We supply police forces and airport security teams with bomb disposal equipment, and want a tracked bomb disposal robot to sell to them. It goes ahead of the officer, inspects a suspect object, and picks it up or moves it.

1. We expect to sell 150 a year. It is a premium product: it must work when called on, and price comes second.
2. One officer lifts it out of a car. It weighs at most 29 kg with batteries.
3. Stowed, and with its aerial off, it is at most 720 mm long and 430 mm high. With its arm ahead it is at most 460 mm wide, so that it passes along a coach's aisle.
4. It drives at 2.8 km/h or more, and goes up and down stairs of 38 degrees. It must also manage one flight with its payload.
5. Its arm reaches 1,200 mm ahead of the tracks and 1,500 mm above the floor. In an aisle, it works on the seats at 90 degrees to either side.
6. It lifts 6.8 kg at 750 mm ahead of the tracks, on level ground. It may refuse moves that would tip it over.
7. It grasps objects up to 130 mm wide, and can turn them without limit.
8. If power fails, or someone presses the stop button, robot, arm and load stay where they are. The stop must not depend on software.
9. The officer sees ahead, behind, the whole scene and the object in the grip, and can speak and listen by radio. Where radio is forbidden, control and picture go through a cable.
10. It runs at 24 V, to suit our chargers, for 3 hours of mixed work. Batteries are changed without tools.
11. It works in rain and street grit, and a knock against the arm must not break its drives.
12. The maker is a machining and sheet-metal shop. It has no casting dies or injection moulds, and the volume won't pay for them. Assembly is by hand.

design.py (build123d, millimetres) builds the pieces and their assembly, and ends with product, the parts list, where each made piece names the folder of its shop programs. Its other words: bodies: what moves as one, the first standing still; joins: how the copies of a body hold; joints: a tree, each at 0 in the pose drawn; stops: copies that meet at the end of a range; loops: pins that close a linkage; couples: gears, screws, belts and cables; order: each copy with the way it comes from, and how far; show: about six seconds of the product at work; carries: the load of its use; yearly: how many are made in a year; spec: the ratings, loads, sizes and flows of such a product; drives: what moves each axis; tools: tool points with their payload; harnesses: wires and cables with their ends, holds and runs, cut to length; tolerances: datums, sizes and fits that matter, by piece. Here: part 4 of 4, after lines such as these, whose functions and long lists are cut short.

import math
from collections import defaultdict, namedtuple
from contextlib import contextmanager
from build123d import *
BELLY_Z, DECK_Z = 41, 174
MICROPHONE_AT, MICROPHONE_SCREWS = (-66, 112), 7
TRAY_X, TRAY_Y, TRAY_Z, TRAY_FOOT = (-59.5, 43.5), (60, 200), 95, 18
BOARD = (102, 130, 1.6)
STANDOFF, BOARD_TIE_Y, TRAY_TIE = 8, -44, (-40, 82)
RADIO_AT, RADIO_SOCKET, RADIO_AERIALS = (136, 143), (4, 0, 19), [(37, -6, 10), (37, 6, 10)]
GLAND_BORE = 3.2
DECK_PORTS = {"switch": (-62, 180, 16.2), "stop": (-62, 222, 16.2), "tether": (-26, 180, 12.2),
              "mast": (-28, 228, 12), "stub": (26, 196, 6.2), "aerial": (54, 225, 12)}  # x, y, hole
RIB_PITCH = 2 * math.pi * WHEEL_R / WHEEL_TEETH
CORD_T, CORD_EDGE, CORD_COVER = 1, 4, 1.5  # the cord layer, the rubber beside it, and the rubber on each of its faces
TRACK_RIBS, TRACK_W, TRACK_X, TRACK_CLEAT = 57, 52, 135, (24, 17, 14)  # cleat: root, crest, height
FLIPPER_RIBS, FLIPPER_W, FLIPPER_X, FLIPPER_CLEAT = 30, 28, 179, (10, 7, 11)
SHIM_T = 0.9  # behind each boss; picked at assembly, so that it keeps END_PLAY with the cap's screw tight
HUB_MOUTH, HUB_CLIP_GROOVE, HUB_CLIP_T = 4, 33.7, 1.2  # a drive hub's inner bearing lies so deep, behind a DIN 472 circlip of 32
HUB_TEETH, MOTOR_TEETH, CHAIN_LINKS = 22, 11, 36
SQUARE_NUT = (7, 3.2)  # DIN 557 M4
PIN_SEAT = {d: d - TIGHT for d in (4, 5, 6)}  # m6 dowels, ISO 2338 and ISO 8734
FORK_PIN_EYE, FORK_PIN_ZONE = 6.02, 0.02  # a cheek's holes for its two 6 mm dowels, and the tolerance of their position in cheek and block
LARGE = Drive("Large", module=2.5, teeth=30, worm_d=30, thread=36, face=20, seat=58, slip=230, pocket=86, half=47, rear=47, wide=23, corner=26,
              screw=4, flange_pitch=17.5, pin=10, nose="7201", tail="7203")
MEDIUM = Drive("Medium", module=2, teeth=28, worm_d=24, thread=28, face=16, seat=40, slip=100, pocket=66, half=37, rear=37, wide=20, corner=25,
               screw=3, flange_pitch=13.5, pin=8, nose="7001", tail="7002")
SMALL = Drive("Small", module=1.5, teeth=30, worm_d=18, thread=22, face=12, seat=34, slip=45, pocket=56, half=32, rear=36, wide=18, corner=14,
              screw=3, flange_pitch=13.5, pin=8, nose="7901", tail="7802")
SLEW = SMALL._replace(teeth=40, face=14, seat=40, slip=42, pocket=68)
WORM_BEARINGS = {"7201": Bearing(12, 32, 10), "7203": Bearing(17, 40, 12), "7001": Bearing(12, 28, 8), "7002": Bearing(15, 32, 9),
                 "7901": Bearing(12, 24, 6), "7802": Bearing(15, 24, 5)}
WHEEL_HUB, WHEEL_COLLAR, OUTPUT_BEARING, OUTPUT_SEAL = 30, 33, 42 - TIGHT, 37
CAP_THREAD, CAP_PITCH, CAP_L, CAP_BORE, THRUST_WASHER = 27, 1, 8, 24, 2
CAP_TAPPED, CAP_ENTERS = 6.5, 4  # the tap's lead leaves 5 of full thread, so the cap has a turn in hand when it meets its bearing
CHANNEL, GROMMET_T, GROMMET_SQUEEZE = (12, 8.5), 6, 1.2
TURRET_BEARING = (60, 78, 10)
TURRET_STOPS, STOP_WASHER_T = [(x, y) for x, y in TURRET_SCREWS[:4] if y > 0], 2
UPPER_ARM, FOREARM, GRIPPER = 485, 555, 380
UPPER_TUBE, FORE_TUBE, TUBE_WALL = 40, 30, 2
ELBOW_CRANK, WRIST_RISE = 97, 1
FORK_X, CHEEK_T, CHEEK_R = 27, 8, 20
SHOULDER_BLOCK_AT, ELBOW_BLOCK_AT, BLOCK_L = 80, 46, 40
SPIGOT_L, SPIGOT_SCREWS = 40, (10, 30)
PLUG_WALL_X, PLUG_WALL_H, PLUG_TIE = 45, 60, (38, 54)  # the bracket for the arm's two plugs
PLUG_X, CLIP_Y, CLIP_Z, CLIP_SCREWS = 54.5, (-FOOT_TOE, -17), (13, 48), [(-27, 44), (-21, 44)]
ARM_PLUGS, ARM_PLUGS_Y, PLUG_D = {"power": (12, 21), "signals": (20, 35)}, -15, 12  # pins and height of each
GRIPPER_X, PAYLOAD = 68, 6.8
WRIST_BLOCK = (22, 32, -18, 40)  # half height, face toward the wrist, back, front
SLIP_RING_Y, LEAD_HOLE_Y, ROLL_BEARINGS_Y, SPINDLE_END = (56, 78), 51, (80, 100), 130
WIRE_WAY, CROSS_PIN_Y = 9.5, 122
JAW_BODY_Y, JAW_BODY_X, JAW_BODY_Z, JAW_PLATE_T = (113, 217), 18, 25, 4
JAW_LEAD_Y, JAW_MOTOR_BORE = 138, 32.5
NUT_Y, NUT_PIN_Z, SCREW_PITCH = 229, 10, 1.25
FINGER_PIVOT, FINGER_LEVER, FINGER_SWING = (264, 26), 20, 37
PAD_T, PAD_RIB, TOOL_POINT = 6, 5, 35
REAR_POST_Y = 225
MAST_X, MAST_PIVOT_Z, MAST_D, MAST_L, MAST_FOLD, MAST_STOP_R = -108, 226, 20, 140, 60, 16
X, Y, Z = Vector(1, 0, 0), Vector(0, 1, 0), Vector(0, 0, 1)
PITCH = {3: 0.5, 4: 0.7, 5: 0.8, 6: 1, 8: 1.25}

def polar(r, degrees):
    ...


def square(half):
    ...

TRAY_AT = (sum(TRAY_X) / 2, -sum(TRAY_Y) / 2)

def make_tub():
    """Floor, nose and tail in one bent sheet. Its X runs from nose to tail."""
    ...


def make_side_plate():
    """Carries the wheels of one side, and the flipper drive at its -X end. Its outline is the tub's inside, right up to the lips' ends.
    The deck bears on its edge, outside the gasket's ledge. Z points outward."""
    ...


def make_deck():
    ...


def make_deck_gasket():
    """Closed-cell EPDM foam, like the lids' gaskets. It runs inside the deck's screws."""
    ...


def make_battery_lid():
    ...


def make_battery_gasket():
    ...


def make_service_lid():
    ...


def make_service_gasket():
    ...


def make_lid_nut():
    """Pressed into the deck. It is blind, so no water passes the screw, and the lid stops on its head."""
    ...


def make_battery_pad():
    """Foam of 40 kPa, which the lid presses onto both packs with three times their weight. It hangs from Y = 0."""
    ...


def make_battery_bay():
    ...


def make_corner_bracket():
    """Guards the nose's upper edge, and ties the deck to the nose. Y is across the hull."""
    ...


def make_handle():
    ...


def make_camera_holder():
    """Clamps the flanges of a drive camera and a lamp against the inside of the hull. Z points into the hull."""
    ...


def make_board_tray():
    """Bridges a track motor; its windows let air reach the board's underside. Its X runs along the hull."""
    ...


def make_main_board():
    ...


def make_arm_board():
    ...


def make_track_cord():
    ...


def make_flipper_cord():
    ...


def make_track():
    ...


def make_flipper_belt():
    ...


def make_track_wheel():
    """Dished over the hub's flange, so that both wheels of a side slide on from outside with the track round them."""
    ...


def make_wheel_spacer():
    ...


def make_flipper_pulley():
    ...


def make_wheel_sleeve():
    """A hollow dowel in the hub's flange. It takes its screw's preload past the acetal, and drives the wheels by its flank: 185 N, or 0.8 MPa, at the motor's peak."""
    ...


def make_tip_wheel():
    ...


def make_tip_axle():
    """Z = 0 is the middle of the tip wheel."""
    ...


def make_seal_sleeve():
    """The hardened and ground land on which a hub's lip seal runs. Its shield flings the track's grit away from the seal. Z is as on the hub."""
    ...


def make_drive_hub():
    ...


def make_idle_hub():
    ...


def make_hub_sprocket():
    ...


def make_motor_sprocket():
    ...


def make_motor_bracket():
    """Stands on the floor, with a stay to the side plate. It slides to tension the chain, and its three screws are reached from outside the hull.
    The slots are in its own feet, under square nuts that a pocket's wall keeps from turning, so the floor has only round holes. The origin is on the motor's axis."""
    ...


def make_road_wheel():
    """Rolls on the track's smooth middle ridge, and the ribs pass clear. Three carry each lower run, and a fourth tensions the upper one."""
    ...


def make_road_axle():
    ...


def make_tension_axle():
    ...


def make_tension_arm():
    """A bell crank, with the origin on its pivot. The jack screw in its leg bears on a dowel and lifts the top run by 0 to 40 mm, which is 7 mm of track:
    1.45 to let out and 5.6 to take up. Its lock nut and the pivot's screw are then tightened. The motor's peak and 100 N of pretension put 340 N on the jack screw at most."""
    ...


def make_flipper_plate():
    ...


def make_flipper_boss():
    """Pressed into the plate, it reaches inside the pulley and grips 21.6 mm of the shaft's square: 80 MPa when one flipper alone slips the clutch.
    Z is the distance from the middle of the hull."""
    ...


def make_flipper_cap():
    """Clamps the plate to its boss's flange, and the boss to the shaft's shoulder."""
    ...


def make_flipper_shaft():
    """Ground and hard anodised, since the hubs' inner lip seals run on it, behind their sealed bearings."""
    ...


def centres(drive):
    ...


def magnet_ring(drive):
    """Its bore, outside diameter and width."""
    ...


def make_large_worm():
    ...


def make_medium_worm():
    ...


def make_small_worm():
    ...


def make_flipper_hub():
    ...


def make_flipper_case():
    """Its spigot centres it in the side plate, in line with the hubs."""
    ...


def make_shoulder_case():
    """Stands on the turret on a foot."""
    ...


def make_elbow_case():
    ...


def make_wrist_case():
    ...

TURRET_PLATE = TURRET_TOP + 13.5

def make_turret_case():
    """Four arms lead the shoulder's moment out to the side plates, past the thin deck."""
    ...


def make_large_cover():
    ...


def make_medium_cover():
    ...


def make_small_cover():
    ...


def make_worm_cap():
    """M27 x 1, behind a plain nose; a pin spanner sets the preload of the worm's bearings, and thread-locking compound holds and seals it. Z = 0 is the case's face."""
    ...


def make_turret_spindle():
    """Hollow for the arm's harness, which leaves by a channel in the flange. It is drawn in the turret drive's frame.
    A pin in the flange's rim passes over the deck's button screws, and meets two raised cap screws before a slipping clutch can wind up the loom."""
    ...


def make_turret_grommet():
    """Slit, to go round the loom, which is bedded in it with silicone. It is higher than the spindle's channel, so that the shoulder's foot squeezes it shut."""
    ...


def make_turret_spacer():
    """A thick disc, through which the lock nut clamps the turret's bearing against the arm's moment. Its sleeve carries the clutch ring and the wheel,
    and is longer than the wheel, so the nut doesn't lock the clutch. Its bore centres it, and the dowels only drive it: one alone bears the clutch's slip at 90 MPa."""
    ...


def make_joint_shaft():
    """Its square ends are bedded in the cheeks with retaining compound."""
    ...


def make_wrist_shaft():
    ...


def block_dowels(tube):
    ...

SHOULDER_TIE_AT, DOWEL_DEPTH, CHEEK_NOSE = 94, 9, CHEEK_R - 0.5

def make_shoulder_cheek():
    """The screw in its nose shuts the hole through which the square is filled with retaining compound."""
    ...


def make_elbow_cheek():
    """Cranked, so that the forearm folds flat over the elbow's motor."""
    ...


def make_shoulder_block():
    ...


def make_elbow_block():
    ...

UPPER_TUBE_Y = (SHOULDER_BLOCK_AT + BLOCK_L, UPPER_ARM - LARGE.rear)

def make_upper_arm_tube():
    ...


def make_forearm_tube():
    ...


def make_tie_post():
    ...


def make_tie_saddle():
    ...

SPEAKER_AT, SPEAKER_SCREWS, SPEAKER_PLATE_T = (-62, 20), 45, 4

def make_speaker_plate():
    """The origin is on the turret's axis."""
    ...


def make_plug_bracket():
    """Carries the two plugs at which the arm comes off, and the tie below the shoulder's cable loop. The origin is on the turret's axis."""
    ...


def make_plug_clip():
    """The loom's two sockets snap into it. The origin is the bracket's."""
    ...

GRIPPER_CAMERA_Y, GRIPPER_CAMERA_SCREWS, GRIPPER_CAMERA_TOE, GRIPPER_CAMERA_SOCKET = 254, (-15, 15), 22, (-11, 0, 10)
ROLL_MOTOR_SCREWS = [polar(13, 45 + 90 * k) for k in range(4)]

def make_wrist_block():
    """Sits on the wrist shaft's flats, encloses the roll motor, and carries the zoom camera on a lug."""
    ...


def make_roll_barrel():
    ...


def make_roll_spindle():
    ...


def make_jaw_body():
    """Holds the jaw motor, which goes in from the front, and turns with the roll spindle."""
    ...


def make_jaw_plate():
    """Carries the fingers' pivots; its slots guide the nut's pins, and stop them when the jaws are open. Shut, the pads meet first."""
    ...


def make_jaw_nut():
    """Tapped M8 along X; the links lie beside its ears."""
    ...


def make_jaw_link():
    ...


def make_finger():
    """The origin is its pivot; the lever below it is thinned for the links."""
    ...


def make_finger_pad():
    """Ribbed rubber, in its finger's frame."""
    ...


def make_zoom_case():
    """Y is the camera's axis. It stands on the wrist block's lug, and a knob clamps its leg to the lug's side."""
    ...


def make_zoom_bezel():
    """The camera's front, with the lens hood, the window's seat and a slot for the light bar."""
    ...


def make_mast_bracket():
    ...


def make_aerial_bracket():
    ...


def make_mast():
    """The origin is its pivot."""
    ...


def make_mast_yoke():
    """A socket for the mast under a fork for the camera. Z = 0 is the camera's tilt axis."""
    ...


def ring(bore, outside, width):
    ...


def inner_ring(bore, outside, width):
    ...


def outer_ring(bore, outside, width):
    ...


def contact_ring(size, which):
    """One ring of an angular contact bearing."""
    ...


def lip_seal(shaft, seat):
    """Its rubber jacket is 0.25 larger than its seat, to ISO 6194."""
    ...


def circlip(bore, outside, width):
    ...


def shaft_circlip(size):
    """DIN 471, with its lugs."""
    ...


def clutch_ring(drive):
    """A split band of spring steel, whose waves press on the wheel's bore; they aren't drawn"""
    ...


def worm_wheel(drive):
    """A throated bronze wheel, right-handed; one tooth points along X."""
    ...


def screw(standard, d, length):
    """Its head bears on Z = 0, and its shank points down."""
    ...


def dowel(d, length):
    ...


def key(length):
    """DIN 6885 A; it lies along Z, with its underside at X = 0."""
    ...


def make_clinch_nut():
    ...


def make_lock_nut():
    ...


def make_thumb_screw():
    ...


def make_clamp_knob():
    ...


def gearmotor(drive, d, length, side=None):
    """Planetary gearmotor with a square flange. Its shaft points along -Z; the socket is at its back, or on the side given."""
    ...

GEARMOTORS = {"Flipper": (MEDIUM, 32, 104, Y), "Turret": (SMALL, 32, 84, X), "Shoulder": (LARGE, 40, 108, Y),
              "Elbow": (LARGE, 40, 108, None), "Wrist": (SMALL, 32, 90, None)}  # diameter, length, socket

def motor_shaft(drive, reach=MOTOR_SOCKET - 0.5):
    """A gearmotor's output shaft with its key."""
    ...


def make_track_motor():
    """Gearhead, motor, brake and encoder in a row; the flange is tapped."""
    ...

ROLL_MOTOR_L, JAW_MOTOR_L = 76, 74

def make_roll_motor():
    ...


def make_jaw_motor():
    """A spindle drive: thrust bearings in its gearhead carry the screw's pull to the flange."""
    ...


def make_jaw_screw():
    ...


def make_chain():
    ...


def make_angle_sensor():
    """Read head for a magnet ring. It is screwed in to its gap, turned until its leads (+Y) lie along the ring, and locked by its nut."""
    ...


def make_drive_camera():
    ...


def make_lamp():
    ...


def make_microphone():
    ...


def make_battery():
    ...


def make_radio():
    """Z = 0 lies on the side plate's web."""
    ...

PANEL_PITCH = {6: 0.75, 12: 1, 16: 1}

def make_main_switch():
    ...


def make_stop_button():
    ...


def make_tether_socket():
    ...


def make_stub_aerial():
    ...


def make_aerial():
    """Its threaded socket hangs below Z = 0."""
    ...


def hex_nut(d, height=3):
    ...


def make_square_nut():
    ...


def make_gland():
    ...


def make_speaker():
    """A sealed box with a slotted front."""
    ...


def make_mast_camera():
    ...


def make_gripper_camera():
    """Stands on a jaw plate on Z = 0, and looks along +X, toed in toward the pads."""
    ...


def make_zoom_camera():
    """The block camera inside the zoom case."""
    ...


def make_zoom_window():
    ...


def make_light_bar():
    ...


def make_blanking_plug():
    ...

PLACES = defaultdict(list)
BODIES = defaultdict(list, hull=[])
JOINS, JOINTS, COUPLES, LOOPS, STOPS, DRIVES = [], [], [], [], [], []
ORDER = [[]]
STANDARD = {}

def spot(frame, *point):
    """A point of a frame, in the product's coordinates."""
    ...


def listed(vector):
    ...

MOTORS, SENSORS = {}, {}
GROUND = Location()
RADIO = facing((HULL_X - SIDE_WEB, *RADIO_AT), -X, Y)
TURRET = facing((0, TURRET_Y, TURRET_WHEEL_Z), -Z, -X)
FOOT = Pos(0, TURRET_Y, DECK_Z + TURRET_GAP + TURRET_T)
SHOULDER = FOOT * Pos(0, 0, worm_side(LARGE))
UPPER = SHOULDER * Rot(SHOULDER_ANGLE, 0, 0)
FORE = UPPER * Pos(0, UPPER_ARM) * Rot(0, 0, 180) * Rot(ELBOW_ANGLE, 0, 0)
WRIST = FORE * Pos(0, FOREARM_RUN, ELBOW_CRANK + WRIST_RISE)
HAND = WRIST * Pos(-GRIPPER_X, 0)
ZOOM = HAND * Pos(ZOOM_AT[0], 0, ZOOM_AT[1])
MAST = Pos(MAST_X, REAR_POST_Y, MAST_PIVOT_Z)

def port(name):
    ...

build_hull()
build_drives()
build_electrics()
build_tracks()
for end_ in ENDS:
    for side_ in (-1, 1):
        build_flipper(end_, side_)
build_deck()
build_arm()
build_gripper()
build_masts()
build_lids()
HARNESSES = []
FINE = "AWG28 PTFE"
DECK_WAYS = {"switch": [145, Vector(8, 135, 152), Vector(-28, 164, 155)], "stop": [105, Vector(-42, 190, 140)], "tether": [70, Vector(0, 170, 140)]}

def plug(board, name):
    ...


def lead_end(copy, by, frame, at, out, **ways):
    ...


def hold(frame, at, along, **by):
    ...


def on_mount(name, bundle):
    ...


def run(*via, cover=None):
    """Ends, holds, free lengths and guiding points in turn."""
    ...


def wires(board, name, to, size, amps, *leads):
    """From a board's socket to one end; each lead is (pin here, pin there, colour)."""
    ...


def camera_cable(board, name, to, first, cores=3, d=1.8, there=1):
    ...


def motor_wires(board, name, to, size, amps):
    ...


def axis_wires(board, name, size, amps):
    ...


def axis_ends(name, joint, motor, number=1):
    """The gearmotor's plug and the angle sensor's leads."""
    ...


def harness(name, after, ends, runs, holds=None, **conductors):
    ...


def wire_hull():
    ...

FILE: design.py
def wire_deck():
    harness("Turret", "@deck", {"turret": plug("Arm board", "turret"), **axis_ends("turret", "turret", "Turret")},
            [run("turret", 35, "turret motor", cover="twisted"), run("turret", 135, Vector(10, -100, 152), "case", 33, "turret sensor")],
            {"case": hold(TURRET, (-42, 35, TURRET_PLATE + 1), Y, by="tape", on="Turret case-1")}, wires=axis_wires("Arm board", "turret", "AWG22 silicone", 1.5))
    for name, copy, size, amps, colours in (("switch", "Main switch-1", "AWG22 silicone", 2, ("red", "orange")), ("stop", "Stop button-1", "AWG24 silicone", 0.6, ("yellow", "brown")),
                                            ("tether", "Tether socket-1", "AWG26 PTFE", 0.05, ("yellow", "green", "black", "white"))):
        lugs = lead_end(copy, "solder", port(name), (DECK_PORTS[name][2] / 2 - 0.1, 0, -17), X, row=Y)  # soldered on the bench, and only plugged in at this step
        harness(name.capitalize(), "@deck", {name: plug("Main board", name), "lugs": lugs}, [run(name, *DECK_WAYS[name], "lugs")],
                wires=wires("Main board", name, "lugs", size, amps, *[(k, k, c) for k, c in enumerate(colours, 1)]))
    coax = [{"kind": "coax", "d": GLAND_BORE, "from": "radio", "to": "aerial", "amps": 0.2}]
    harness("Stub aerial", "@deck", {"radio": lead_end("Radio-1", "SMA", RADIO, RADIO_AERIALS[0], X, exit=Z), "aerial": lead_end("Stub aerial-1", "SMA", port("stub"), (0, 0, -13), -Z, exit=X)},
            [run("radio", 64, "aerial")], cables=coax)
    aerial = {**lead_end("Aerial-1", "SMA", PLACES["Aerial"][0], (0, 0, -48), -Z, exit=-X), "fitted_in_place": True}
    harness("Aerial", "Panel nut M12-2", {"radio": lead_end("Radio-1", "SMA", RADIO, RADIO_AERIALS[1], X), "aerial": aerial},
            [run("radio", 90, Vector(74, 218, 136), "gland", 108, Vector(62, REAR_POST_Y, DECK_Z + 66), "aerial")],
            {"gland": hold(port("aerial"), (0, 0, 3.5), Z, by="Gland-2")}, cables=coax)
    ends = {"mast": {**plug("Main board", "mast"), "fitted_in_place": True}, "eye": lead_end("Mast camera-1", "lead", PLACES["Mast camera"][0], (8, 17, -19), -Z, row=X)}
    ties = {name: hold(MAST, (*polar((MAST_D + GLAND_BORE) / 2, angle), z), Z, tie="Mast-1") for name, z, angle in (("foot", 45, 20), ("neck", 95, 45))}
    harness("Mast camera", "Clamp knob-2", ends, [run("mast", 148, Vector(-30, 185, 138), "gland", 130, Vector(-72, 222, 215), "foot", 51, "neck", 66, spot(MAST, 10, 17, 128), "eye")],
            {"gland": hold(port("mast"), (0, 0, 3.5), Z, by="Gland-1"), **ties}, cables=[camera_cable("Main board", "mast", "eye", 1, d=GLAND_BORE)])


def parted(conductors, cables):
    """Cuts the arm's wires and cables at its two plugs: the halves toward the board, and those toward the hand."""
    below, above = ({"wires": [], "cables": []} for _ in range(2))
    pins = {name: iter(range(1, count + 1)) for name, (count, _) in ARM_PLUGS.items()}
    for net, start, end, size, amps in conductors:
        name = "power" if amps > 0.1 else "signals"
        pin = f"{name}.{next(pins[name])}"
        below["wires"].append([net, start, pin, size, amps])
        above["wires"].append([net, pin, end, size, amps])
    for cable in cables:
        cores = [(core, str(next(pins["signals"]))) for core in cable["cores"]]
        below["cables"].append({**cable, "to": "signals", "cores": [[*core[:2], pin, *core[3:]] for core, pin in cores]})
        above["cables"].append({**cable, "from": "signals", "cores": [[core[0], pin, *core[2:]] for core, pin in cores]})
    return below, above


def arm_plugs(out, other):
    return {name: {**lead_end("Plug clip-1", f"push-pull {count}", PLACES["Plug clip"][0], (PLUG_X, ARM_PLUGS_Y, z), out), "mates": f"{other}.{name}"}
            for name, (count, z) in ARM_PLUGS.items()}


def wire_turret(conductors):
    """Loose fine wires, which hang in a loop under the turret and take its twist along 100 mm of its axis.
    Their plugs pass the spindle one after the other, and they are laid into its open channel before the shoulder goes on."""
    board, sockets = "Arm board", {"shoulder": 50, "elbow": 80, "wrist": 80, "roll": 65, "jaws": 50, "hand cameras": 92}  # free lengths
    ends = {**{name: plug(board, name) for name in sockets}, **arm_plugs(-Y, "Arm")}
    holds = {"board": hold(PLACES[board][0], (-TRAY_AT[0], BOARD_TIE_Y, BOARD[2] + 3.3), Y, tie="Arm board-1"),
             "tray": hold(GROUND, (TRAY_TIE[0], -TRAY_Y[1] - 3.3, TRAY_TIE[1]), Z, tie="Board tray-1"),
             "seal": hold(PLACES["Turret grommet"][0], (0, 0, GROMMET_T / 2), Z, by="Turret grommet-1", after="Turret grommet-1"),
             "fork": hold(PLACES["Plug bracket"][0], (PLUG_WALL_X + 3.3, ARM_PLUGS_Y, 8), Y, tie="Plug bracket-1", after="Plug bracket-1")}
    runs = [*[run(name, length, "board") for name, length in sockets.items()],
            run("board", 75, Vector(-22, -194, 110), "tray", 235, Vector(-20, -205, 52), spot(FOOT, 0, 3, -100), spot(FOOT, 0, 0, -20), "seal", 48, spot(FOOT, 46, 0, 4), "fork"),
            run("fork", 65, spot(FOOT, 52, -58, 18), "power", cover="sleeve"), run("fork", 85, spot(FOOT, 52, -66, 26), "signals", cover="sleeve")]
    harness("Turret loom", "Battery bay-1", ends, runs, holds, **conductors)


SLIP_RING_PLUG = (-WRIST_BLOCK[0] - 7.5, 2, -14)
SLIP_RING_WAYS = [("JAWS_A", "AWG26 PTFE red", 1.2), ("JAWS_B", "AWG26 PTFE black", 1.2), ("GRIPPER_FEED", f"{FINE} orange", 0.1), ("GRIPPER_VIDEO", f"{FINE} yellow", 0.02), ("GND", f"{FINE} brown", 0.1)]


def wire_arm():
    board, tube = "Arm board", FORE * Pos(0, 0, ELBOW_CRANK)
    below, above = parted(
        axis_wires(board, "shoulder", "AWG22 PTFE", 3.7) + axis_wires(board, "elbow", "AWG22 PTFE", 3.4) + axis_wires(board, "wrist", "AWG24 PTFE", 2)
        + motor_wires(board, "roll", "roll motor", "AWG26 PTFE", 0.5) + motor_wires(board, "jaws", "slip ring", "AWG26 PTFE", 1.2)
        + wires(board, "roll", "roll motor", FINE, 0.02, (1, 3, "orange"), (2, 4, "green"), (3, 5, "black"), (5, 6, "white"))
        + wires(board, "hand cameras", "speaker", FINE, 0.4, (8, 1, "grey"), (9, 2, "black")),
        [camera_cable(board, "hand cameras", "slip ring", 1, there=3), camera_cable(board, "hand cameras", "zoom eye", 4, 4)])
    wire_turret(below)
    ends = {**axis_ends("shoulder", "shoulder", "Shoulder"), **axis_ends("elbow", "elbow", "Elbow"), **axis_ends("wrist", "wrist", "Wrist"), **arm_plugs(Y, "Turret loom"),
            "speaker": lead_end("Speaker-1", "lead", PLACES["Speaker"][0], (0, -39, 14), -Y, row=X),
            "roll motor": lead_end("Roll gearmotor-1", "M8 8", MOTORS["roll"], (0, 0, ROLL_MOTOR_L + 3), Z, exit=-Y),
            "slip ring": {**lead_end("Wrist block-1", "M8 6", HAND, SLIP_RING_PLUG, -Y), "mates": "Slip ring.plug"},
            "zoom eye": lead_end("Zoom camera-1", "M5 4", ZOOM, (0, -3, -8), -Y, exit=-X)}
    holds = {"post": hold(PLACES["Plug bracket"][0], (PLUG_WALL_X + 3.3, *PLUG_TIE), Z, tie="Plug bracket-1"),
             "motor": hold(MOTORS["shoulder"], (0, 21.5, 32), Z, tie="Shoulder gearmotor-1"),
             "case": hold(SHOULDER, (8, LARGE.rear + 1.5, -12), X, by="tape", on="Shoulder case-1"),
             "plate": hold(PLACES["Speaker plate"][0], (-41, 0, SPEAKER_PLATE_T + 1.2), Y, by="tape", on="Speaker plate-1"),
             "cheek": on_mount("shoulder", 6.6),
             "low": hold(UPPER, (10, 170, UPPER_TUBE / 2 + 3.3), Y, tie="Upper arm tube-1"),
             "high": hold(UPPER, (0, 248, UPPER_TUBE / 2 + 3.3), Y, tie="Upper arm tube-1"),
             "side": hold(UPPER, (-UPPER_TUBE / 2 - 3, 318, 4), Y, tie="Upper arm tube-1"),
             "under": hold(UPPER, (0, UPPER_TUBE_Y[1] - SPIGOT_L / 2, -UPPER_TUBE / 2 - 1.2), Y, tie="Upper arm tube-1"),
             "elbow post": on_mount("elbow", 6),
             "crank": on_mount("forearm", 6),
             "near": hold(tube, (0, 187, FORE_TUBE / 2 + 3), Y, tie="Forearm tube-1"),
             "middle": hold(tube, (0, 335, FORE_TUBE / 2 + 3), Y, tie="Forearm tube-1"),
             "far": hold(tube, (-FORE_TUBE / 2 - 2.8, 410, -4), Y, tie="Forearm tube-1"),
             "flank": hold(tube, (FORE_TUBE / 2 + 1.2, 465, -8), Y, tie="Forearm tube-1"),
             "hand": on_mount("wrist", 5.4)}
    runs = [run("power", 46, "post", cover="sleeve"), run("signals", 33, "post", cover="sleeve"),
            run("post", 100, spot(SHOULDER, 60, 56, -12), spot(SHOULDER, 40, 60, -45), "motor", 70, "shoulder motor", cover="sleeve"),
            run("motor", 70, spot(SHOULDER, 22, 56, -32), "case", 120, spot(SHOULDER, 0, 52, 40), "shoulder sensor", cover="sleeve"),
            run("case", 120, spot(SHOULDER, -22, 56, -32), spot(SHOULDER, -40, 36, -55), "plate", 115, spot(SHOULDER, -53, -62, -64), "speaker", cover="sleeve"),
            run("post", 165, spot(SHOULDER, 54, 5, 15), "cheek", 92, spot(UPPER, 40, 124, 14), "low", 80, "high", 88, spot(UPPER, -23, 283, 25), "side", 80, "elbow post",
                260, spot(UPPER, -46, UPPER_ARM - 15, 0), spot(FORE, 86, 30, 45), "crank", 150, "near", 149, "middle", 92, spot(tube, -18, 373, 18), "far",
                325, spot(WRIST, -28, -45, -80), "hand", cover="braid"),
            run("high", 60, "elbow motor", cover="sleeve"),
            run("side", 114, spot(UPPER, -22, 372, -22), "under", 78, spot(UPPER, 8, UPPER_ARM - 40, -43), "elbow sensor", cover="sleeve"),
            run("middle", 57, "wrist motor", cover="sleeve"),
            run("middle", 145, spot(tube, 17, 390, 15), "flank", 105, spot(WRIST, 23, -30, -12), spot(WRIST, 22, -16, -34), "wrist sensor", cover="sleeve"),
            run("hand", 90, spot(HAND, -22, -28, -48), "roll motor", cover="sleeve"),
            run("hand", 82, spot(HAND, -26, -26, -38), spot(HAND, -29, -46, -28), "slip ring", cover="sleeve"),
            run("hand", 140, spot(HAND, -44, -20, -14), spot(HAND, -54, -22, 55), "zoom eye")]
    harness("Arm", "Clamp knob-1", ends, runs, holds, **above)


def slip_ring_wires(to, ways):
    return [[net, f"ring.{k}", f"{to}.{k}", size, amps] for k, (net, size, amps) in enumerate(ways, 1)]


def wire_hand():
    ends = {"camera": lead_end("Zoom camera-1", "lead", ZOOM, (0, 72, 14), Y, row=X), "bar": lead_end("Light bar-1", "solder", PLACES["Light bar"][0], (8, 0, -2), -Z, row=X)}
    harness("Light bar", "Zoom camera-1", ends, [run("camera", 60, spot(ZOOM, 4, 70, 21), spot(ZOOM, -2, 58, 21), "bar")],
            wires=[[net, f"camera.{k}", f"bar.{k}", f"{FINE} {colour}", 0.05] for k, net, colour in ((1, "LIGHT", "red"), (2, "GND", "black"))])
    ends = {"ring": lead_end("Slip ring stator-1", "lead", HAND, (-13.5, SLIP_RING_Y[0]), -Y, row=Z) | {"pitch": 0.9},
            "plug": {**lead_end("Wrist block-1", "M8 6", HAND, SLIP_RING_PLUG, Y), "mates": "Arm.slip ring", "fitted_in_place": True}}
    harness("Slip ring", "Clamp knob-1", ends, [run("ring", 39, spot(HAND, -23, LEAD_HOLE_Y), "plug")], wires=slip_ring_wires("plug", SLIP_RING_WAYS))
    ends = {"ring": lead_end("Slip ring rotor-1", "lead", HAND, (0, SLIP_RING_Y[1], WIRE_WAY), Y, row=X),
            "motor": lead_end("Jaw gearmotor-1", "solder", MOTORS["jaws"], (0, -7, JAW_MOTOR_L), Z, row=X)}
    coil = [spot(HAND, x, SPINDLE_END + y, z) for x, y, z in ((0, 0, WIRE_WAY), (9, 4, 2), (0, 4, -9), (-9, 5, 0), (0, 7, 7))]  # slack for soldering before the jaws go on
    harness("Jaws", "@roll drive", ends, [run("ring", 120, *coil, "motor")], wires=slip_ring_wires("motor", SLIP_RING_WAYS[:2]))
    ends = {"ring": lead_end("Slip ring rotor-1", "lead", HAND, (0, SLIP_RING_Y[1], -WIRE_WAY), Y, row=X) | {"pitch": 0.9},
            "eye": {**lead_end("Gripper camera-1", "M5 3", PLACES["Gripper camera"][0], GRIPPER_CAMERA_SOCKET, -X), "fitted_in_place": True, "after": "Gripper camera-1"}}
    holds = {"body": hold(HAND, (-JAW_BODY_X - 1, 172), Y, tie="Jaw body-1", after="Gripper camera-1")}
    harness("Gripper camera", "@roll drive", ends, [run("ring", 115, spot(HAND, 0, SPINDLE_END, -WIRE_WAY), spot(HAND, -JAW_BODY_X, JAW_LEAD_Y), "body"), run("body", 51, "eye", cover="shrink")],
            holds, wires=slip_ring_wires("eye", SLIP_RING_WAYS[2:]))


wire_hull()
wire_deck()
wire_arm()
wire_hand()


def copies(piece, shape):
    return [place * shape for place in PLACES[piece]]


if __name__ == "__main__":
    assembly = Compound(children=[
        *copies("Tub", make_tub()),  # Tub
        *copies("Clinch nut", make_clinch_nut()),  # Clinch nut
        *copies("Side plate", make_side_plate()),  # Side plate
        *copies("Drive camera", make_drive_camera()),  # Drive camera
        *copies("Lamp", make_lamp()),  # Lamp
        *copies("Camera holder", make_camera_holder()),  # Camera holder
        *copies("Microphone", make_microphone()),  # Microphone
        *copies("Drive hub", make_drive_hub()),  # Drive hub
        *copies("Hub sprocket", make_hub_sprocket()),  # Hub sprocket
        *copies("Motor bracket", make_motor_bracket()),  # Motor bracket
        *copies("Track gearmotor", make_track_motor()),  # Track gearmotor
        *copies("Motor sprocket", make_motor_sprocket()),  # Motor sprocket
        *copies("Chain", make_chain()),  # Chain
        *copies("Flipper case", make_flipper_case()),  # Flipper case
        *copies("Small cover", make_small_cover()),  # Small cover
        *copies("Small worm", make_small_worm()),  # Small worm
        *copies("Worm cap", make_worm_cap()),  # Worm cap
        *copies("Angle sensor", make_angle_sensor()),  # Angle sensor
        *copies("Flipper shaft", make_flipper_shaft()),  # Flipper shaft
        *copies("Idle hub", make_idle_hub()),  # Idle hub
        *copies("Board tray", make_board_tray()),  # Board tray
        *copies("Arm board", make_arm_board()),  # Arm board
        *copies("Main board", make_main_board()),  # Main board
        *copies("Radio", make_radio()),  # Radio
        *copies("Battery bay", make_battery_bay()),  # Battery bay
        *copies("Track wheel", make_track_wheel()),  # Track wheel
        *copies("Track", make_track()),  # Track
        *copies("Wheel spacer", make_wheel_spacer()),  # Wheel spacer
        *copies("Flipper pulley", make_flipper_pulley()),  # Flipper pulley
        *copies("Wheel sleeve", make_wheel_sleeve()),  # Wheel sleeve
        *copies("Seal sleeve", make_seal_sleeve()),  # Seal sleeve
        *copies("Road wheel", make_road_wheel()),  # Road wheel
        *copies("Road axle", make_road_axle()),  # Road axle
        *copies("Tension axle", make_tension_axle()),  # Tension axle
        *copies("Tension arm", make_tension_arm()),  # Tension arm
        *copies("Flipper boss", make_flipper_boss()),  # Flipper boss
        *copies("Flipper cap", make_flipper_cap()),  # Flipper cap
        *copies("Tip axle", make_tip_axle()),  # Tip axle
        *copies("Tip wheel", make_tip_wheel()),  # Tip wheel
        *copies("Flipper plate", make_flipper_plate()),  # Flipper plate
        *copies("Flipper belt", make_flipper_belt()),  # Flipper belt
        *copies("Deck gasket", make_deck_gasket()),  # Deck gasket
        *copies("Deck", make_deck()),  # Deck
        *copies("Turret case", make_turret_case()),  # Turret case
        *copies("Lid nut", make_lid_nut()),  # Lid nut
        *copies("Turret spindle", make_turret_spindle()),  # Turret spindle
        *copies("Turret spacer", make_turret_spacer()),  # Turret spacer
        *copies("Lock nut", make_lock_nut()),  # Lock nut
        *copies("Main switch", make_main_switch()),  # Main switch
        *copies("Stop button", make_stop_button()),  # Stop button
        *copies("Tether socket", make_tether_socket()),  # Tether socket
        *copies("Stub aerial", make_stub_aerial()),  # Stub aerial
        *copies("Gland", make_gland()),  # Gland
        *copies("Corner bracket", make_corner_bracket()),  # Corner bracket
        *copies("Handle", make_handle()),  # Handle
        *copies("Turret grommet", make_turret_grommet()),  # Turret grommet
        *copies("Shoulder case", make_shoulder_case()),  # Shoulder case
        *copies("Large cover", make_large_cover()),  # Large cover
        *copies("Large worm", make_large_worm()),  # Large worm
        *copies("Tie post", make_tie_post()),  # Tie post
        *copies("Speaker plate", make_speaker_plate()),  # Speaker plate
        *copies("Joint shaft", make_joint_shaft()),  # Joint shaft
        *copies("Shoulder cheek", make_shoulder_cheek()),  # Shoulder cheek
        *copies("Shoulder block", make_shoulder_block()),  # Shoulder block
        *copies("Speaker", make_speaker()),  # Speaker
        *copies("Tie saddle", make_tie_saddle()),  # Tie saddle
        *copies("Upper arm tube", make_upper_arm_tube()),  # Upper arm tube
        *copies("Elbow case", make_elbow_case()),  # Elbow case
        *copies("Elbow cheek", make_elbow_cheek()),  # Elbow cheek
        *copies("Elbow block", make_elbow_block()),  # Elbow block
        *copies("Forearm tube", make_forearm_tube()),  # Forearm tube
        *copies("Wrist case", make_wrist_case()),  # Wrist case
        *copies("Wrist shaft", make_wrist_shaft()),  # Wrist shaft
        *copies("Wrist block", make_wrist_block()),  # Wrist block
        *copies("Blanking plug", make_blanking_plug()),  # Blanking plug
        *copies("Roll barrel", make_roll_barrel()),  # Roll barrel
        *copies("Roll spindle", make_roll_spindle()),  # Roll spindle
        *copies("Roll gearmotor", make_roll_motor()),  # Roll gearmotor
        *copies("Jaw body", make_jaw_body()),  # Jaw body
        *copies("Jaw gearmotor", make_jaw_motor()),  # Jaw gearmotor
        *copies("Jaw screw", make_jaw_screw()),  # Jaw screw
        *copies("Jaw nut", make_jaw_nut()),  # Jaw nut
        *copies("Jaw plate", make_jaw_plate()),  # Jaw plate
        *copies("Finger", make_finger()),  # Finger
        *copies("Jaw link", make_jaw_link()),  # Jaw link
        *copies("Finger pad", make_finger_pad()),  # Finger pad
        *copies("Gripper camera", make_gripper_camera()),  # Gripper camera
        *copies("Zoom case", make_zoom_case()),  # Zoom case
        *copies("Zoom camera", make_zoom_camera()),  # Zoom camera
        *copies("Zoom bezel", make_zoom_bezel()),  # Zoom bezel
        *copies("Zoom window", make_zoom_window()),  # Zoom window
        *copies("Light bar", make_light_bar()),  # Light bar
        *copies("Clamp knob", make_clamp_knob()),  # Clamp knob
        *copies("Aerial bracket", make_aerial_bracket()),  # Aerial bracket
        *copies("Mast bracket", make_mast_bracket()),  # Mast bracket
        *copies("Aerial", make_aerial()),  # Aerial
        *copies("Mast", make_mast()),  # Mast
        *copies("Mast yoke", make_mast_yoke()),  # Mast yoke
        *copies("Mast camera", make_mast_camera()),  # Mast camera
        *copies("Battery", make_battery()),  # Battery
        *copies("Service lid", make_service_lid()),  # Service lid
        *copies("Service gasket", make_service_gasket()),  # Service gasket
        *copies("Battery lid", make_battery_lid()),  # Battery lid
        *copies("Battery gasket", make_battery_gasket()),  # Battery gasket
        *copies("Battery pad", make_battery_pad()),  # Battery pad
        *copies("Thumb screw", make_thumb_screw()),  # Thumb screw
        *copies("Flipper hub", make_flipper_hub()),  # Flipper hub
        *copies("Medium worm", make_medium_worm()),  # Medium worm
        *copies("Medium cover", make_medium_cover()),  # Medium cover
        *copies("Plug bracket", make_plug_bracket()),  # Plug bracket
        *copies("Plug clip", make_plug_clip()),  # Plug clip
        *copies("Track cord", make_track_cord()),  # Track cord
        *copies("Flipper cord", make_flipper_cord()),  # Flipper cord
        *copies("Bearing 6801 inner", inner_ring(12, 21, 5)),  # Bearing 6801 inner
        *copies("Bearing 6801 outer", outer_ring(12, 21, 5)),  # Bearing 6801 outer

        *copies("Bearing 6804 inner", inner_ring(20, 32, 7)),  # Bearing 6804 inner
        *copies("Bearing 6804 outer", outer_ring(20, 32, 7)),  # Bearing 6804 outer
        *copies("Bearing 6805 inner", inner_ring(25, 37, 7)),  # Bearing 6805 inner
        *copies("Bearing 6805 outer", outer_ring(25, 37, 7)),  # Bearing 6805 outer
        *copies("Bearing 6806 inner", inner_ring(30, 42, 7)),  # Bearing 6806 inner
        *copies("Bearing 6806 outer", outer_ring(30, 42, 7)),  # Bearing 6806 outer
        *copies("Bearing 6808 inner", inner_ring(40, 52, 7)),  # Bearing 6808 inner
        *copies("Bearing 6808 outer", outer_ring(40, 52, 7)),  # Bearing 6808 outer
        *copies("Bearing 7001 inner", contact_ring("7001", inner_ring)),  # Bearing 7001 inner
        *copies("Bearing 7001 outer", contact_ring("7001", outer_ring)),  # Bearing 7001 outer
        *copies("Bearing 7002 inner", contact_ring("7002", inner_ring)),  # Bearing 7002 inner
        *copies("Bearing 7002 outer", contact_ring("7002", outer_ring)),  # Bearing 7002 outer
        *copies("Bearing 7201 inner", contact_ring("7201", inner_ring)),  # Bearing 7201 inner
        *copies("Bearing 7201 outer", contact_ring("7201", outer_ring)),  # Bearing 7201 outer
        *copies("Bearing 7203 inner", contact_ring("7203", inner_ring)),  # Bearing 7203 inner
        *copies("Bearing 7203 outer", contact_ring("7203", outer_ring)),  # Bearing 7203 outer
        *copies("Bearing 7802 inner", contact_ring("7802", inner_ring)),  # Bearing 7802 inner
        *copies("Bearing 7802 outer", contact_ring("7802", outer_ring)),  # Bearing 7802 outer
        *copies("Bearing 7901 inner", contact_ring("7901", inner_ring)),  # Bearing 7901 inner
        *copies("Bearing 7901 outer", contact_ring("7901", outer_ring)),  # Bearing 7901 outer
        *copies("Bearing four-point inner", inner_ring(*TURRET_BEARING)),  # Bearing four-point inner
        *copies("Bearing four-point outer", outer_ring(*TURRET_BEARING)),  # Bearing four-point outer
        *copies("Button screw M3x10", screw("ISO7380", 3, 10)),  # Button screw M3x10
        *copies("Button screw M3x6", screw("ISO7380", 3, 6)),  # Button screw M3x6
        *copies("Button screw M3x8", screw("ISO7380", 3, 8)),  # Button screw M3x8
        *copies("Button screw M4x10", screw("ISO7380", 4, 10)),  # Button screw M4x10
        *copies("Button screw M4x12", screw("ISO7380", 4, 12)),  # Button screw M4x12
        *copies("Button screw M4x16", screw("ISO7380", 4, 16)),  # Button screw M4x16
        *copies("Button screw M4x20", screw("ISO7380", 4, 20)),  # Button screw M4x20
        *copies("Button screw M4x6", screw("ISO7380", 4, 6)),  # Button screw M4x6
        *copies("Button screw M4x8", screw("ISO7380", 4, 8)),  # Button screw M4x8
        *copies("Button screw M5x20", screw("ISO7380", 5, 20)),  # Button screw M5x20
        *copies("Button screw M5x25", screw("ISO7380", 5, 25)),  # Button screw M5x25
        *copies("Button screw M5x8", screw("ISO7380", 5, 8)),  # Button screw M5x8
        *copies("Button screw M6x12", screw("ISO7380", 6, 12)),  # Button screw M6x12
        *copies("Button screw M6x16", screw("ISO7380", 6, 16)),  # Button screw M6x16
        *copies("Button screw M6x18", screw("ISO7380", 6, 18)),  # Button screw M6x18
        *copies("Button screw M6x20", screw("ISO7380", 6, 20)),  # Button screw M6x20
        *copies("Button screw M6x22", screw("ISO7380", 6, 22)),  # Button screw M6x22
        *copies("Cap screw M3x8", screw("ISO4762", 3, 8)),  # Cap screw M3x8
        *copies("Cap screw M4x12", screw("ISO4762", 4, 12)),  # Cap screw M4x12
        *copies("Cap screw M4x16", screw("ISO4762", 4, 16)),  # Cap screw M4x16
        *copies("Cap screw M5x30", screw("ISO4762", 5, 30)),  # Cap screw M5x30
        *copies("Cap screw M5x65", screw("ISO4762", 5, 65)),  # Cap screw M5x65
        *copies("Cap screw M6x14", screw("ISO4762", 6, 14)),  # Cap screw M6x14
        *copies("Cap screw M6x40", screw("ISO4762", 6, 40)),  # Cap screw M6x40
        *copies("Cap screw M6x50", screw("ISO4762", 6, 50)),  # Cap screw M6x50
        *copies("Circlip 12", shaft_circlip(12)),  # Circlip 12
        *copies("Circlip 32", circlip(27.3, HUB_CLIP_GROOVE, HUB_CLIP_T)),  # Circlip 32
        *copies("Circlip 34", shaft_circlip(34)),  # Circlip 34
        *copies("Circlip 37", circlip(33, 39, 1.5)),  # Circlip 37
        *copies("Circlip 40", shaft_circlip(40)),  # Circlip 40
        *copies("Circlip 58", shaft_circlip(58)),  # Circlip 58
        *copies("Countersunk screw M3x8", screw("ISO10642", 3, 8)),  # Countersunk screw M3x8
        *copies("Countersunk screw M4x10", screw("ISO10642", 4, 10)),  # Countersunk screw M4x10
        *copies("Countersunk screw M6x16", screw("ISO10642", 6, 16)),  # Countersunk screw M6x16
        *copies("Dowel 4x35", dowel(4, 35)),  # Dowel 4x35
        *copies("Dowel 4x45", dowel(4, 45)),  # Dowel 4x45
        *copies("Dowel 5x10", dowel(5, 10)),  # Dowel 5x10
        *copies("Dowel 5x20", dowel(5, 20)),  # Dowel 5x20
        *copies("Dowel 5x35", dowel(5, 35)),  # Dowel 5x35
        *copies("Dowel 6x16", dowel(6, 16)),  # Dowel 6x16
        *copies("Dowel 6x20", dowel(6, 20)),  # Dowel 6x20
        *copies("Dowel 6x45", dowel(6, 45)),  # Dowel 6x45
        *copies("Elbow gearmotor shaft", motor_shaft(LARGE)),  # Elbow gearmotor shaft
        *copies("Elbow gearmotor", gearmotor(*GEARMOTORS["Elbow"])),  # Elbow gearmotor
        *copies("Flipper gearmotor shaft", motor_shaft(SMALL)),  # Flipper gearmotor shaft
        *copies("Flipper gearmotor", gearmotor(*GEARMOTORS["Flipper"])),  # Flipper gearmotor
        *copies("Key 6x6x36", key(36)),  # Key 6x6x36
        *copies("Large clutch ring", clutch_ring(LARGE)),  # Large clutch ring
        *copies("Large magnet ring", ring(*magnet_ring(LARGE))),  # Large magnet ring
        *copies("Large thrust washer", ring(20, 31.8, THRUST_WASHER)),  # Large thrust washer
        *copies("Large wheel", worm_wheel(LARGE)),  # Large wheel
        *copies("Lead bush", ring(2.6, 7.6, 4.5)),  # Lead bush
        *copies("Lip seal 20", lip_seal(20, 30)),  # Lip seal 20
        *copies("Lip seal 25", lip_seal(25, 32)),  # Lip seal 25
        *copies("Lip seal 30", lip_seal(30, 37)),  # Lip seal 30
        *copies("Lip seal 42", lip_seal(42, 52)),  # Lip seal 42
        *copies("Lip seal 65", lip_seal(65, 72)),  # Lip seal 65
        *copies("Medium clutch ring", clutch_ring(MEDIUM)),  # Medium clutch ring
        *copies("Medium magnet ring", ring(*magnet_ring(MEDIUM))),  # Medium magnet ring
        *copies("Medium thrust washer", ring(20, 27.8, THRUST_WASHER)),  # Medium thrust washer
        *copies("Medium wheel", worm_wheel(MEDIUM)),  # Medium wheel
        *copies("Nut M5", hex_nut(5, 4.7)),  # Nut M5
        *copies("Panel nut M12", hex_nut(12)),  # Panel nut M12
        *copies("Panel nut M16", hex_nut(16)),  # Panel nut M16
        *copies("Panel nut M6", hex_nut(6)),  # Panel nut M6
        *copies("Roll gearmotor shaft", motor_shaft(SMALL, 22.5)),  # Roll gearmotor shaft
        *copies("Sealing washer", ring(5.3, 19, 2)),  # Sealing washer
        *copies("Set screw M4x6", screw("ISO4026", 4, 6)),  # Set screw M4x6
        *copies("Shaft washer", ring(6.4, 18, 1.6)),  # Shaft washer
        *copies("Shim ring", ring(20.1, 23.5, SHIM_T)),  # Shim ring
        *copies("Shoulder gearmotor shaft", motor_shaft(LARGE)),  # Shoulder gearmotor shaft
        *copies("Shoulder gearmotor", gearmotor(*GEARMOTORS["Shoulder"])),  # Shoulder gearmotor
        *copies("Slip ring rotor", ring(15, 24.9, 22)),  # Slip ring rotor
        *copies("Slip ring stator", ring(25, 35, 22)),  # Slip ring stator
        *copies("Small clutch ring", clutch_ring(SMALL)),  # Small clutch ring
        *copies("Small magnet ring", ring(*magnet_ring(SMALL))),  # Small magnet ring
        *copies("Small wheel", worm_wheel(SMALL)),  # Small wheel
        *copies("Square nut M4", make_square_nut()),  # Square nut M4
        *copies("Standoff", ring(3, 4.2, STANDOFF)),  # Standoff
        *copies("Stop washer", ring(6.4, 11, STOP_WASHER_T)),  # Stop washer
        *copies("Tapping screw 2.9x9.5", screw("TAPPING", 2.9, 9.5)),  # Tapping screw 2.9x9.5
        *copies("Tapping screw 4.2x9.5", screw("TAPPING", 4.2, 9.5)),  # Tapping screw 4.2x9.5
        *copies("Track gearmotor shaft", motor_shaft(LARGE, 31)),  # Track gearmotor shaft
        *copies("Turret clutch ring", clutch_ring(SLEW)),  # Turret clutch ring
        *copies("Turret gearmotor shaft", motor_shaft(SMALL)),  # Turret gearmotor shaft
        *copies("Turret gearmotor", gearmotor(*GEARMOTORS["Turret"])),  # Turret gearmotor
        *copies("Turret magnet ring", ring(*magnet_ring(SLEW))),  # Turret magnet ring
        *copies("Turret wheel", worm_wheel(SLEW)),  # Turret wheel
        *copies("Wheel washer", ring(5.3, 15, 1.2)),  # Wheel washer
        *copies("Wide washer", ring(6.4, 30, 1.6)),  # Wide washer
        *copies("Wrist gearmotor shaft", motor_shaft(SMALL)),  # Wrist gearmotor shaft
        *copies("Wrist gearmotor", gearmotor(*GEARMOTORS["Wrist"])),  # Wrist gearmotor
    ])

# ---------------------------------------------------------------- the product

ALUMINIUM, STRONG_ALUMINIUM, SHEET = "aluminium 6061-T6", "aluminium 7075-T6", "aluminium 5052-H32"
BLACK, ANODISED, BLACK_PLASTIC, RUBBER = "#1c1d21 paint", "#1c1d21 anodised", "black plastic", "black rubber"
MADE = {
    (SHEET, BLACK): ["Tub", "Battery lid", "Service lid"],
    (SHEET, ANODISED): ["Mast bracket", "Aerial bracket", "Speaker plate", "Plug bracket"],
    (SHEET, "aluminium"): ["Board tray"],
    (ALUMINIUM, ANODISED): ["Side plate", "Deck", "Handle", "Camera holder", "Motor bracket", "Drive hub", "Idle hub", "Flipper case", "Turret case", "Shoulder case",
                         "Elbow case", "Wrist case", "Large cover", "Medium cover", "Small cover", "Turret spacer", "Shoulder block", "Elbow block", "Upper arm tube",
                         "Forearm tube", "Wrist block", "Roll barrel", "Jaw body", "Zoom bezel", "Mast", "Tension arm"],
    (ALUMINIUM, "aluminium"): ["Worm cap", "Wheel sleeve"],
    (STRONG_ALUMINIUM, ANODISED): ["Flipper plate", "Flipper shaft", "Flipper hub", "Turret spindle", "Joint shaft", "Shoulder cheek", "Elbow cheek", "Wrist shaft",
                                   "Roll spindle", "Jaw plate", "Tip axle", "Road axle", "Tension axle", "Flipper boss", "Flipper cap"],
    (STRONG_ALUMINIUM, "#c9ac58 anodised"): ["Finger"],
    ("alloy steel 42CrMo4", "steel"): ["Large worm", "Medium worm", "Small worm"],
    ("steel C45", "blackened steel"): ["Hub sprocket", "Motor sprocket"],
    ("stainless steel 304", "stainless steel"): ["Corner bracket", "Jaw link"],
    ("stainless steel 303", "stainless steel"): ["Lid nut"],
    ("stainless steel 420", "stainless steel"): ["Seal sleeve"],
    ("phosphor bronze", "bronze"): ["Jaw nut"],
    ("acetal (POM)", BLACK_PLASTIC): ["Track wheel", "Wheel spacer", "Flipper pulley", "Tip wheel", "Road wheel"],
    ("PA12", BLACK_PLASTIC): ["Battery bay", "Tie post", "Tie saddle", "Plug clip", "Zoom case", "Mast yoke"],
    ("rubber NR", RUBBER): ["Track", "Flipper belt", "Finger pad"],
    ("rubber EPDM", RUBBER): ["Turret grommet"],
    ("foam", "black foam"): ["Deck gasket", "Battery gasket", "Service gasket", "Battery pad"],
    ("FR4", "green plastic"): ["Main board", "Arm board"],
}


def thread(male, d, pitch, start, end):
    return {"male": male, "d": d, "pitch": pitch, "from": listed(Vector(start)), "to": listed(Vector(end))}


def stud(d, pitch, length):
    return [thread(True, d, pitch, (0, 0), (0, 0, -length))]


def nut_holes(points, into, d, depth, pitch=None):
    return [thread(False, d, pitch or PITCH[d], p, Vector(p) + into * depth) for p in points]


def unit(name, grams, finish=BLACK_PLASTIC, material="aluminium", **more):
    return {"bought": name, "grams": grams, "finish": finish, "material": material, **more}


def two_parts(fixed, moving, name, grams, **more):
    return {fixed: unit(name, grams - 15, BLACK, **more), moving: unit(name, 15, "steel", "steel")}


PLANNED = {
    "Worm cap": {"threads": stud(CAP_THREAD, CAP_PITCH, CAP_ENTERS)},
    **{f"{name} case": {"threads": nut_holes([(centres(drive), -drive.half)], Y, CAP_THREAD, CAP_TAPPED, CAP_PITCH)}
       for name, drive in (("Flipper", MEDIUM), ("Wrist", SMALL), ("Turret", SLEW), ("Shoulder", LARGE), ("Elbow", LARGE))},
}


def dowelled(holes, d):
    """A fork's dowels carry its joint's moment, so all stay round and close. The two of a side are reamed in one set-up."""
    return {"features": [{"at": list(p), "d": d, "size": "H7", "position": FORK_PIN_ZONE} for p in holes]}


FORKS = {"Shoulder": (UPPER_TUBE, SHOULDER_BLOCK_AT, 0), "Elbow": (FORE_TUBE, ELBOW_BLOCK_AT, ELBOW_CRANK)}
TOLERANCES = {
    **{f"{name} cheek": dowelled([(at + u, rise + v, CHEEK_T / 2) for u, v in block_dowels(tube)], FORK_PIN_EYE) for name, (tube, at, rise) in FORKS.items()},
    **{f"{name} block": dowelled([(x, y, side * (FORK_X - DOWEL_DEPTH / 2)) for y, x in block_dowels(tube) for side in (-1, 1)], PIN_SEAT[6]) for name, (tube, _, _) in FORKS.items()},
}

SPINDLE_DRIVE = "spindle gear motor 32 mm 24 V 25 W, 150 rpm 1.1 N m, 2.7 kN axial, with M8 lead screw"
BOUGHT = {
    "Clinch nut": {"bought": "CLINCH M4"},
    "Nut M5": {"bought": "ISO4032 M5", "finish": "stainless steel"},
    "Standoff": {"bought": f"STANDOFF M3x{STANDOFF}"},
    **{f"Dowel {size}": {"bought": f"ISO2338 {size}"} for size in ("5x10", "5x20", "5x35", "6x16", "6x20", "6x45")},
    **{f"Dowel 4x{length}": unit(f"hardened dowel pin ISO 8734 4x{length} A St", grams, "steel", "bearing steel 100Cr6") for length, grams in ((35, 3.4), (45, 4.4))},
    **{piece: {"bought": name, "finish": "stainless steel"} for piece, name in STANDARD.items()},
    **{f"Bearing {size} {which}": {"bought": f"BEARING {size}"} for size in (6801, 6804, 6805) for which in ("inner", "outer")},
    **{f"Bearing {size} {which}": unit(name, round(grams * share), "steel", "bearing steel 100Cr6") for which, share in (("inner", 0.35), ("outer", 0.65)) for size, name, grams in (
        (6806, "ball bearing 6806-2RS 30x42x7", 24), (6808, "ball bearing 6808-2RS 40x52x7", 31), (7901, "angular contact ball bearing 7901 12x24x6", 11),
        (7802, "angular contact ball bearing 7802 15x24x5", 7), (7001, "angular contact ball bearing 7001 A 12x28x8, C0 2.7 kN", 21),
        (7002, "angular contact ball bearing 7002 A 15x32x9, C0 3.4 kN", 30), (7201, "angular contact ball bearing 7201 B 12x32x10, C0 3.8 kN", 36),
        (7203, "angular contact ball bearing 7203 B 17x40x12, C0 5.5 kN", 64),
        ("four-point", "four-point contact ball bearing 60x78x10", 105))},
    **{f"Lip seal {d}": unit(f"shaft lip seal {d}x{seat}x4 NBR", round(d / 12), RUBBER, "rubber NBR") for d, seat in ((20, 30), (25, 32), (30, 37), (42, 52), (65, 72))},
    "Key 6x6x36": unit("parallel key DIN 6885 A 6x6x36", 10, "steel", "steel C45"),
    **{f"Circlip {d}": unit(f"circlip DIN {standard} {d}", grams, "blackened steel", "spring steel", flexible=True) for d, standard, grams in ((12, 471, 0.5), (34, 471, 4), (40, 471, 6), (58, 471, 13), (32, 472, 2), (37, 472, 4))},
    **{f"Panel nut M{d}": unit(f"panel nut M{d}x{pitch}", round(0.17 * d, 1), "nickel", "brass", threads=nut_holes([(0, 0)], Z, d, 3, pitch)) for d, pitch in PANEL_PITCH.items()},
    **{f"{size} magnet ring": unit("magnet ring for absolute angle sensor, {:g}x{:g}x{:g}".format(*magnet_ring(drive)), grams, "dark grey plastic", "ferrite")
       for size, drive, grams in (("Large", LARGE, 16), ("Medium", MEDIUM, 10), ("Small", SMALL, 6), ("Turret", SLEW, 10))},
    **{f"{size} wheel": unit(f"throated worm wheel DIN 3975 ZA, module {drive.module}, {drive.teeth} teeth, bore {drive.seat}, CuAl10Fe5Ni5", grams, "bronze", "aluminium bronze")
       for size, drive, grams in (("Large", LARGE, 290), ("Medium", MEDIUM, 155), ("Small", SMALL, 66), ("Turret", SLEW, 174))},
    **{f"{size} clutch ring": unit(f"torque-limiting tolerance ring {drive.seat}x{drive.face - 4}, slips at {drive.slip} N m", grams, "steel", "spring steel", flexible=True)
       for size, drive, grams in (("Large", LARGE, 11), ("Medium", MEDIUM, 5), ("Small", SMALL, 3), ("Turret", SLEW, 4))},
    **{f"{drive.size} thrust washer": unit(f"hardened support washer 20x{WORM_BEARINGS[drive.nose].outside}x2", grams, "steel", "spring steel") for drive, grams in ((LARGE, 8), (MEDIUM, 5))},
    **{f"{name} cord": unit(f"endless woven aramid cord sleeve {ribs * RIB_PITCH:.0f} x {width - 2 * CORD_EDGE}", grams, "black fabric", "fabric")
       for name, ribs, width, grams in (("Track", TRACK_RIBS, TRACK_W, 66), ("Flipper", FLIPPER_RIBS, FLIPPER_W, 16))},
    **two_parts("Track gearmotor", "Track gearmotor shaft", "planetary gear motor 42 mm 24 V 150 W, 8200 rpm 0.175 N m through 32:1, with encoder and power-off brake", 905,
                threads=nut_holes(square(LARGE.flange_pitch), Z, 4, 8)),
    **two_parts("Flipper gearmotor", "Flipper gearmotor shaft", "planetary gear motor 32 mm 24 V 60 W, 90 rpm 4.8 N m", 480),
    **two_parts("Turret gearmotor", "Turret gearmotor shaft", "planetary gear motor 32 mm 24 V 30 W, 135 rpm 1.6 N m", 350),
    **two_parts("Shoulder gearmotor", "Shoulder gearmotor shaft", "sealed planetary gear motor 40 mm 24 V 90 W, 50 rpm 12.5 N m", 800),
    **two_parts("Elbow gearmotor", "Elbow gearmotor shaft", "sealed planetary gear motor 40 mm 24 V 80 W, 75 rpm 7.5 N m", 720),
    **two_parts("Wrist gearmotor", "Wrist gearmotor shaft", "sealed planetary gear motor 32 mm 24 V 40 W, 125 rpm 2.3 N m", 380),
    **two_parts("Roll gearmotor", "Roll gearmotor shaft", "sealed planetary gear motor 32 mm 24 V 10 W 300:1 with encoder", 290, threads=nut_holes(ROLL_MOTOR_SCREWS, Z, 3, 6)),
    "Jaw gearmotor": unit(SPINDLE_DRIVE, 285, BLACK),
    "Jaw screw": unit(SPINDLE_DRIVE, 15, "stainless steel", "stainless steel 304", threads=[thread(True, 8, SCREW_PITCH, (0, 0, -5), (0, 0, -32))]),
    "Slip ring stator": unit("through-bore slip ring 15x35, 6 ways 2 A", 25),
    "Slip ring rotor": unit("through-bore slip ring 15x35, 6 ways 2 A", 15),
    "Chain": unit(f"roller chain ISO 606 06B-1, {CHAIN_LINKS} links", 135, "blackened steel", "steel"),
    "Angle sensor": unit("absolute magnetic angle encoder head 5 V with PWM output, M8x1", 6, threads=stud(8, 1, 5)),
    "Lock nut": unit("lock nut KM6 M30x1.5", 43, "steel", "steel", threads=nut_holes([(0, 0)], Z, WHEEL_HUB, 7, 1.5)),
    "Shaft washer": unit("washer DIN 9021 6.4x18x1.6 A2", 3, "stainless steel", "stainless steel 304"),
    "Stop washer": unit(f"spacer washer 6.4x11x{STOP_WASHER_T} A2", 1, "stainless steel", "stainless steel 304"),
    "Wheel washer": unit("washer DIN 9021 5.3x15x1.2 A2", 1.5, "stainless steel", "stainless steel 304"),
    "Sealing washer": unit("sealing washer 5.3x19x2 A2 with bonded EPDM face", 2.5, "stainless steel", "stainless steel 304"),
    "Square nut M4": unit("square nut DIN 557 M4 A2", 1, "stainless steel", "stainless steel 304", threads=nut_holes([(0, 0)], Z, 4, SQUARE_NUT[1])),
    "Wide washer": unit("washer 6.4x30x1.6 A2", 8, "stainless steel", "stainless steel 304"),
    "Shim ring": unit(f"shim ring 20x23.5x{SHIM_T} A2, picked from 0.1 to 2 in steps of 0.1", 1, "stainless steel", "stainless steel 304"),
    "Thumb screw": unit("knurled thumb screw M4x8 A2", 7, "blackened steel", "stainless steel 304", threads=stud(4, 0.7, 8)),
    "Clamp knob": unit("star knob 30 with stud M6x20", 14, material="PA6", threads=stud(6, 1, 20)),
    "Blanking plug": unit("rubber blanking plug for a 22 mm hole", 2, RUBBER, "rubber EPDM"),
    "Lead bush": unit("rubber cable grommet for a 7 mm hole", 0.2, RUBBER, "rubber EPDM"),
    "Gland": unit("cable gland M12x1.5 IP68", 4, material="PA6", threads=stud(12, 1.5, 6)),
    "Battery": unit("LiFePO4 battery pack 24 V 5.55 Ah with pull strap, and protection board with its own thermistor", 1400, "#24344f plastic", "ABS"),
    "Drive camera": unit("sealed drive camera 976x582 with infrared lamps, 12 V 2 W", 25, "#34363a plastic"),
    "Lamp": unit("sealed two-cell LED lamp 12 V 3 W", 15, "#c8d2d0 plastic"),
    "Microphone": unit("sealed electret microphone 5 V", 4, threads=nut_holes([(0, -MICROPHONE_SCREWS), (0, MICROPHONE_SCREWS)], Z, 3, 7)),
    "Speaker": unit("weatherproof speaker 8 ohm 2 W", 110, material="ASA"),
    "Radio": unit("data and video radio 900 MHz and 2.4 GHz, 12 V 6 W", 60, "aluminium"),
    "Aerial": unit("dipole aerial 900 MHz with SMA socket", 85, material="ASA", threads=stud(12, PANEL_PITCH[12], 10)),
    "Stub aerial": unit("stub aerial 2.4 GHz with SMA socket", 10, material="ASA", threads=stud(6, PANEL_PITCH[6], 13)),
    "Main switch": unit("sealed rotary main switch 32 V 10 A", 35, material="PA6", threads=stud(16, PANEL_PITCH[16], 20)),
    "Stop button": unit("sealed emergency stop button, normally closed, 24 V 2 A", 20, "#8c1d18 plastic", "PA6", threads=stud(16, PANEL_PITCH[16], 20)),
    "Tether socket": unit("panel socket M12 4-pin with cap", 18, "nickel", threads=stud(12, PANEL_PITCH[12], 20)),
    "Mast camera": unit("sealed camera 1024x768 with infrared lamps, 12 V 2 W", 85, BLACK, threads=nut_holes([(-21, 0)], X, 4, 7) + nut_holes([(21, 0)], -X, 4, 7)),
    "Gripper camera": unit("sealed camera 640x480, 12 V 1 W", 40, BLACK),
    "Zoom camera": unit("block camera 720x480 with 10x zoom, 12 V 3 W", 130, threads=nut_holes([(x, 3, 8) for x in (-12, 12)], Y, 3, 6)),
    "Zoom window": unit("glass window 30x2", 4, "clear", "glass"),
    "Light bar": unit("sealed LED light bar 12 V 0.6 W", 1, "white plastic", "acrylic"),
}

product = {
    "name": "Tracked bomb disposal robot",
    "yearly": 150,
    "pieces": {**{piece: {"folder": piece.lower().replace(" ", "_"), "material": material, "finish": finish, **PLANNED.get(piece, {})}
                  for (material, finish), pieces in MADE.items() for piece in pieces}, **BOUGHT},
    "bodies": BODIES,
    "joins": JOINS,
    "joints": JOINTS,
    "stops": STOPS,
    "loops": LOOPS,
    "couples": COUPLES,
    "drives": DRIVES,
    # The payload is rated within a load chart. From the joints' angles, the shoulder's lifting current and the tilt sensor, the main controller works out
    # the centre of mass, and refuses any move that brings it within 30 mm of a tipping edge. On level ground with the flippers down, that leaves
    # these reaches from the turret's axis, in metres, in any pose of the arm (and with the elbow drawn back):
    #            empty        3.4 kg        6.8 kg
    #   ahead    all          all           0.94 (1.1)
    #   at 45    all          0.6 (0.98)    0.44 (0.76)
    #   beside   0.6 (1.2)    0.37 (0.8)    0.29 (0.65)
    "tools": [{"on": "Jaw body-1", "at": listed(spot(HAND, 0, GRIPPER - TOOL_POINT)), "payload_kg": PAYLOAD}],
    "carries": [{"on": ["Finger pad-2"], "newtons": round(9.81 * PAYLOAD)}],
    "tolerances": TOLERANCES,
    "harnesses": HARNESSES,
    "order": ORDER[0],
    "show": [
        {"move": {"left track": 360, "right track": 360, "front flippers": -140, "rear flippers": -110}, "seconds": 1.5},
        {"move": {"shoulder": 95, "elbow": 55, "wrist": -10, "jaws": FINGER_SWING, "gripper roll": 90}, "seconds": 2},
        {"move": {"jaws": 12}, "seconds": 0.6},
        {"move": {"shoulder": 55, "elbow": 60, "wrist": -40, "turret": 60, "gripper roll": 180}, "seconds": 1.6},
        {"move": {"shoulder": 0, "elbow": 0, "wrist": 0, "turret": 0, "gripper roll": 0, "jaws": 0, "front flippers": 0, "rear flippers": 0}, "seconds": 1.8},
    ],
    "spec": {"grams": 29000, "volts": 24, "run_hours": 3, "size": [410, None, None],
             "loads": [{"on": "Handle-1", "newtons": 330, "way": [0, 0, 1]}, {"joint": "shoulder", "newton_metres": 130},
                       {"joint": "elbow", "newton_metres": 80}, {"joint": "wrist", "newton_metres": 26}, {"joint": "front flippers", "newton_metres": 55}]},
}
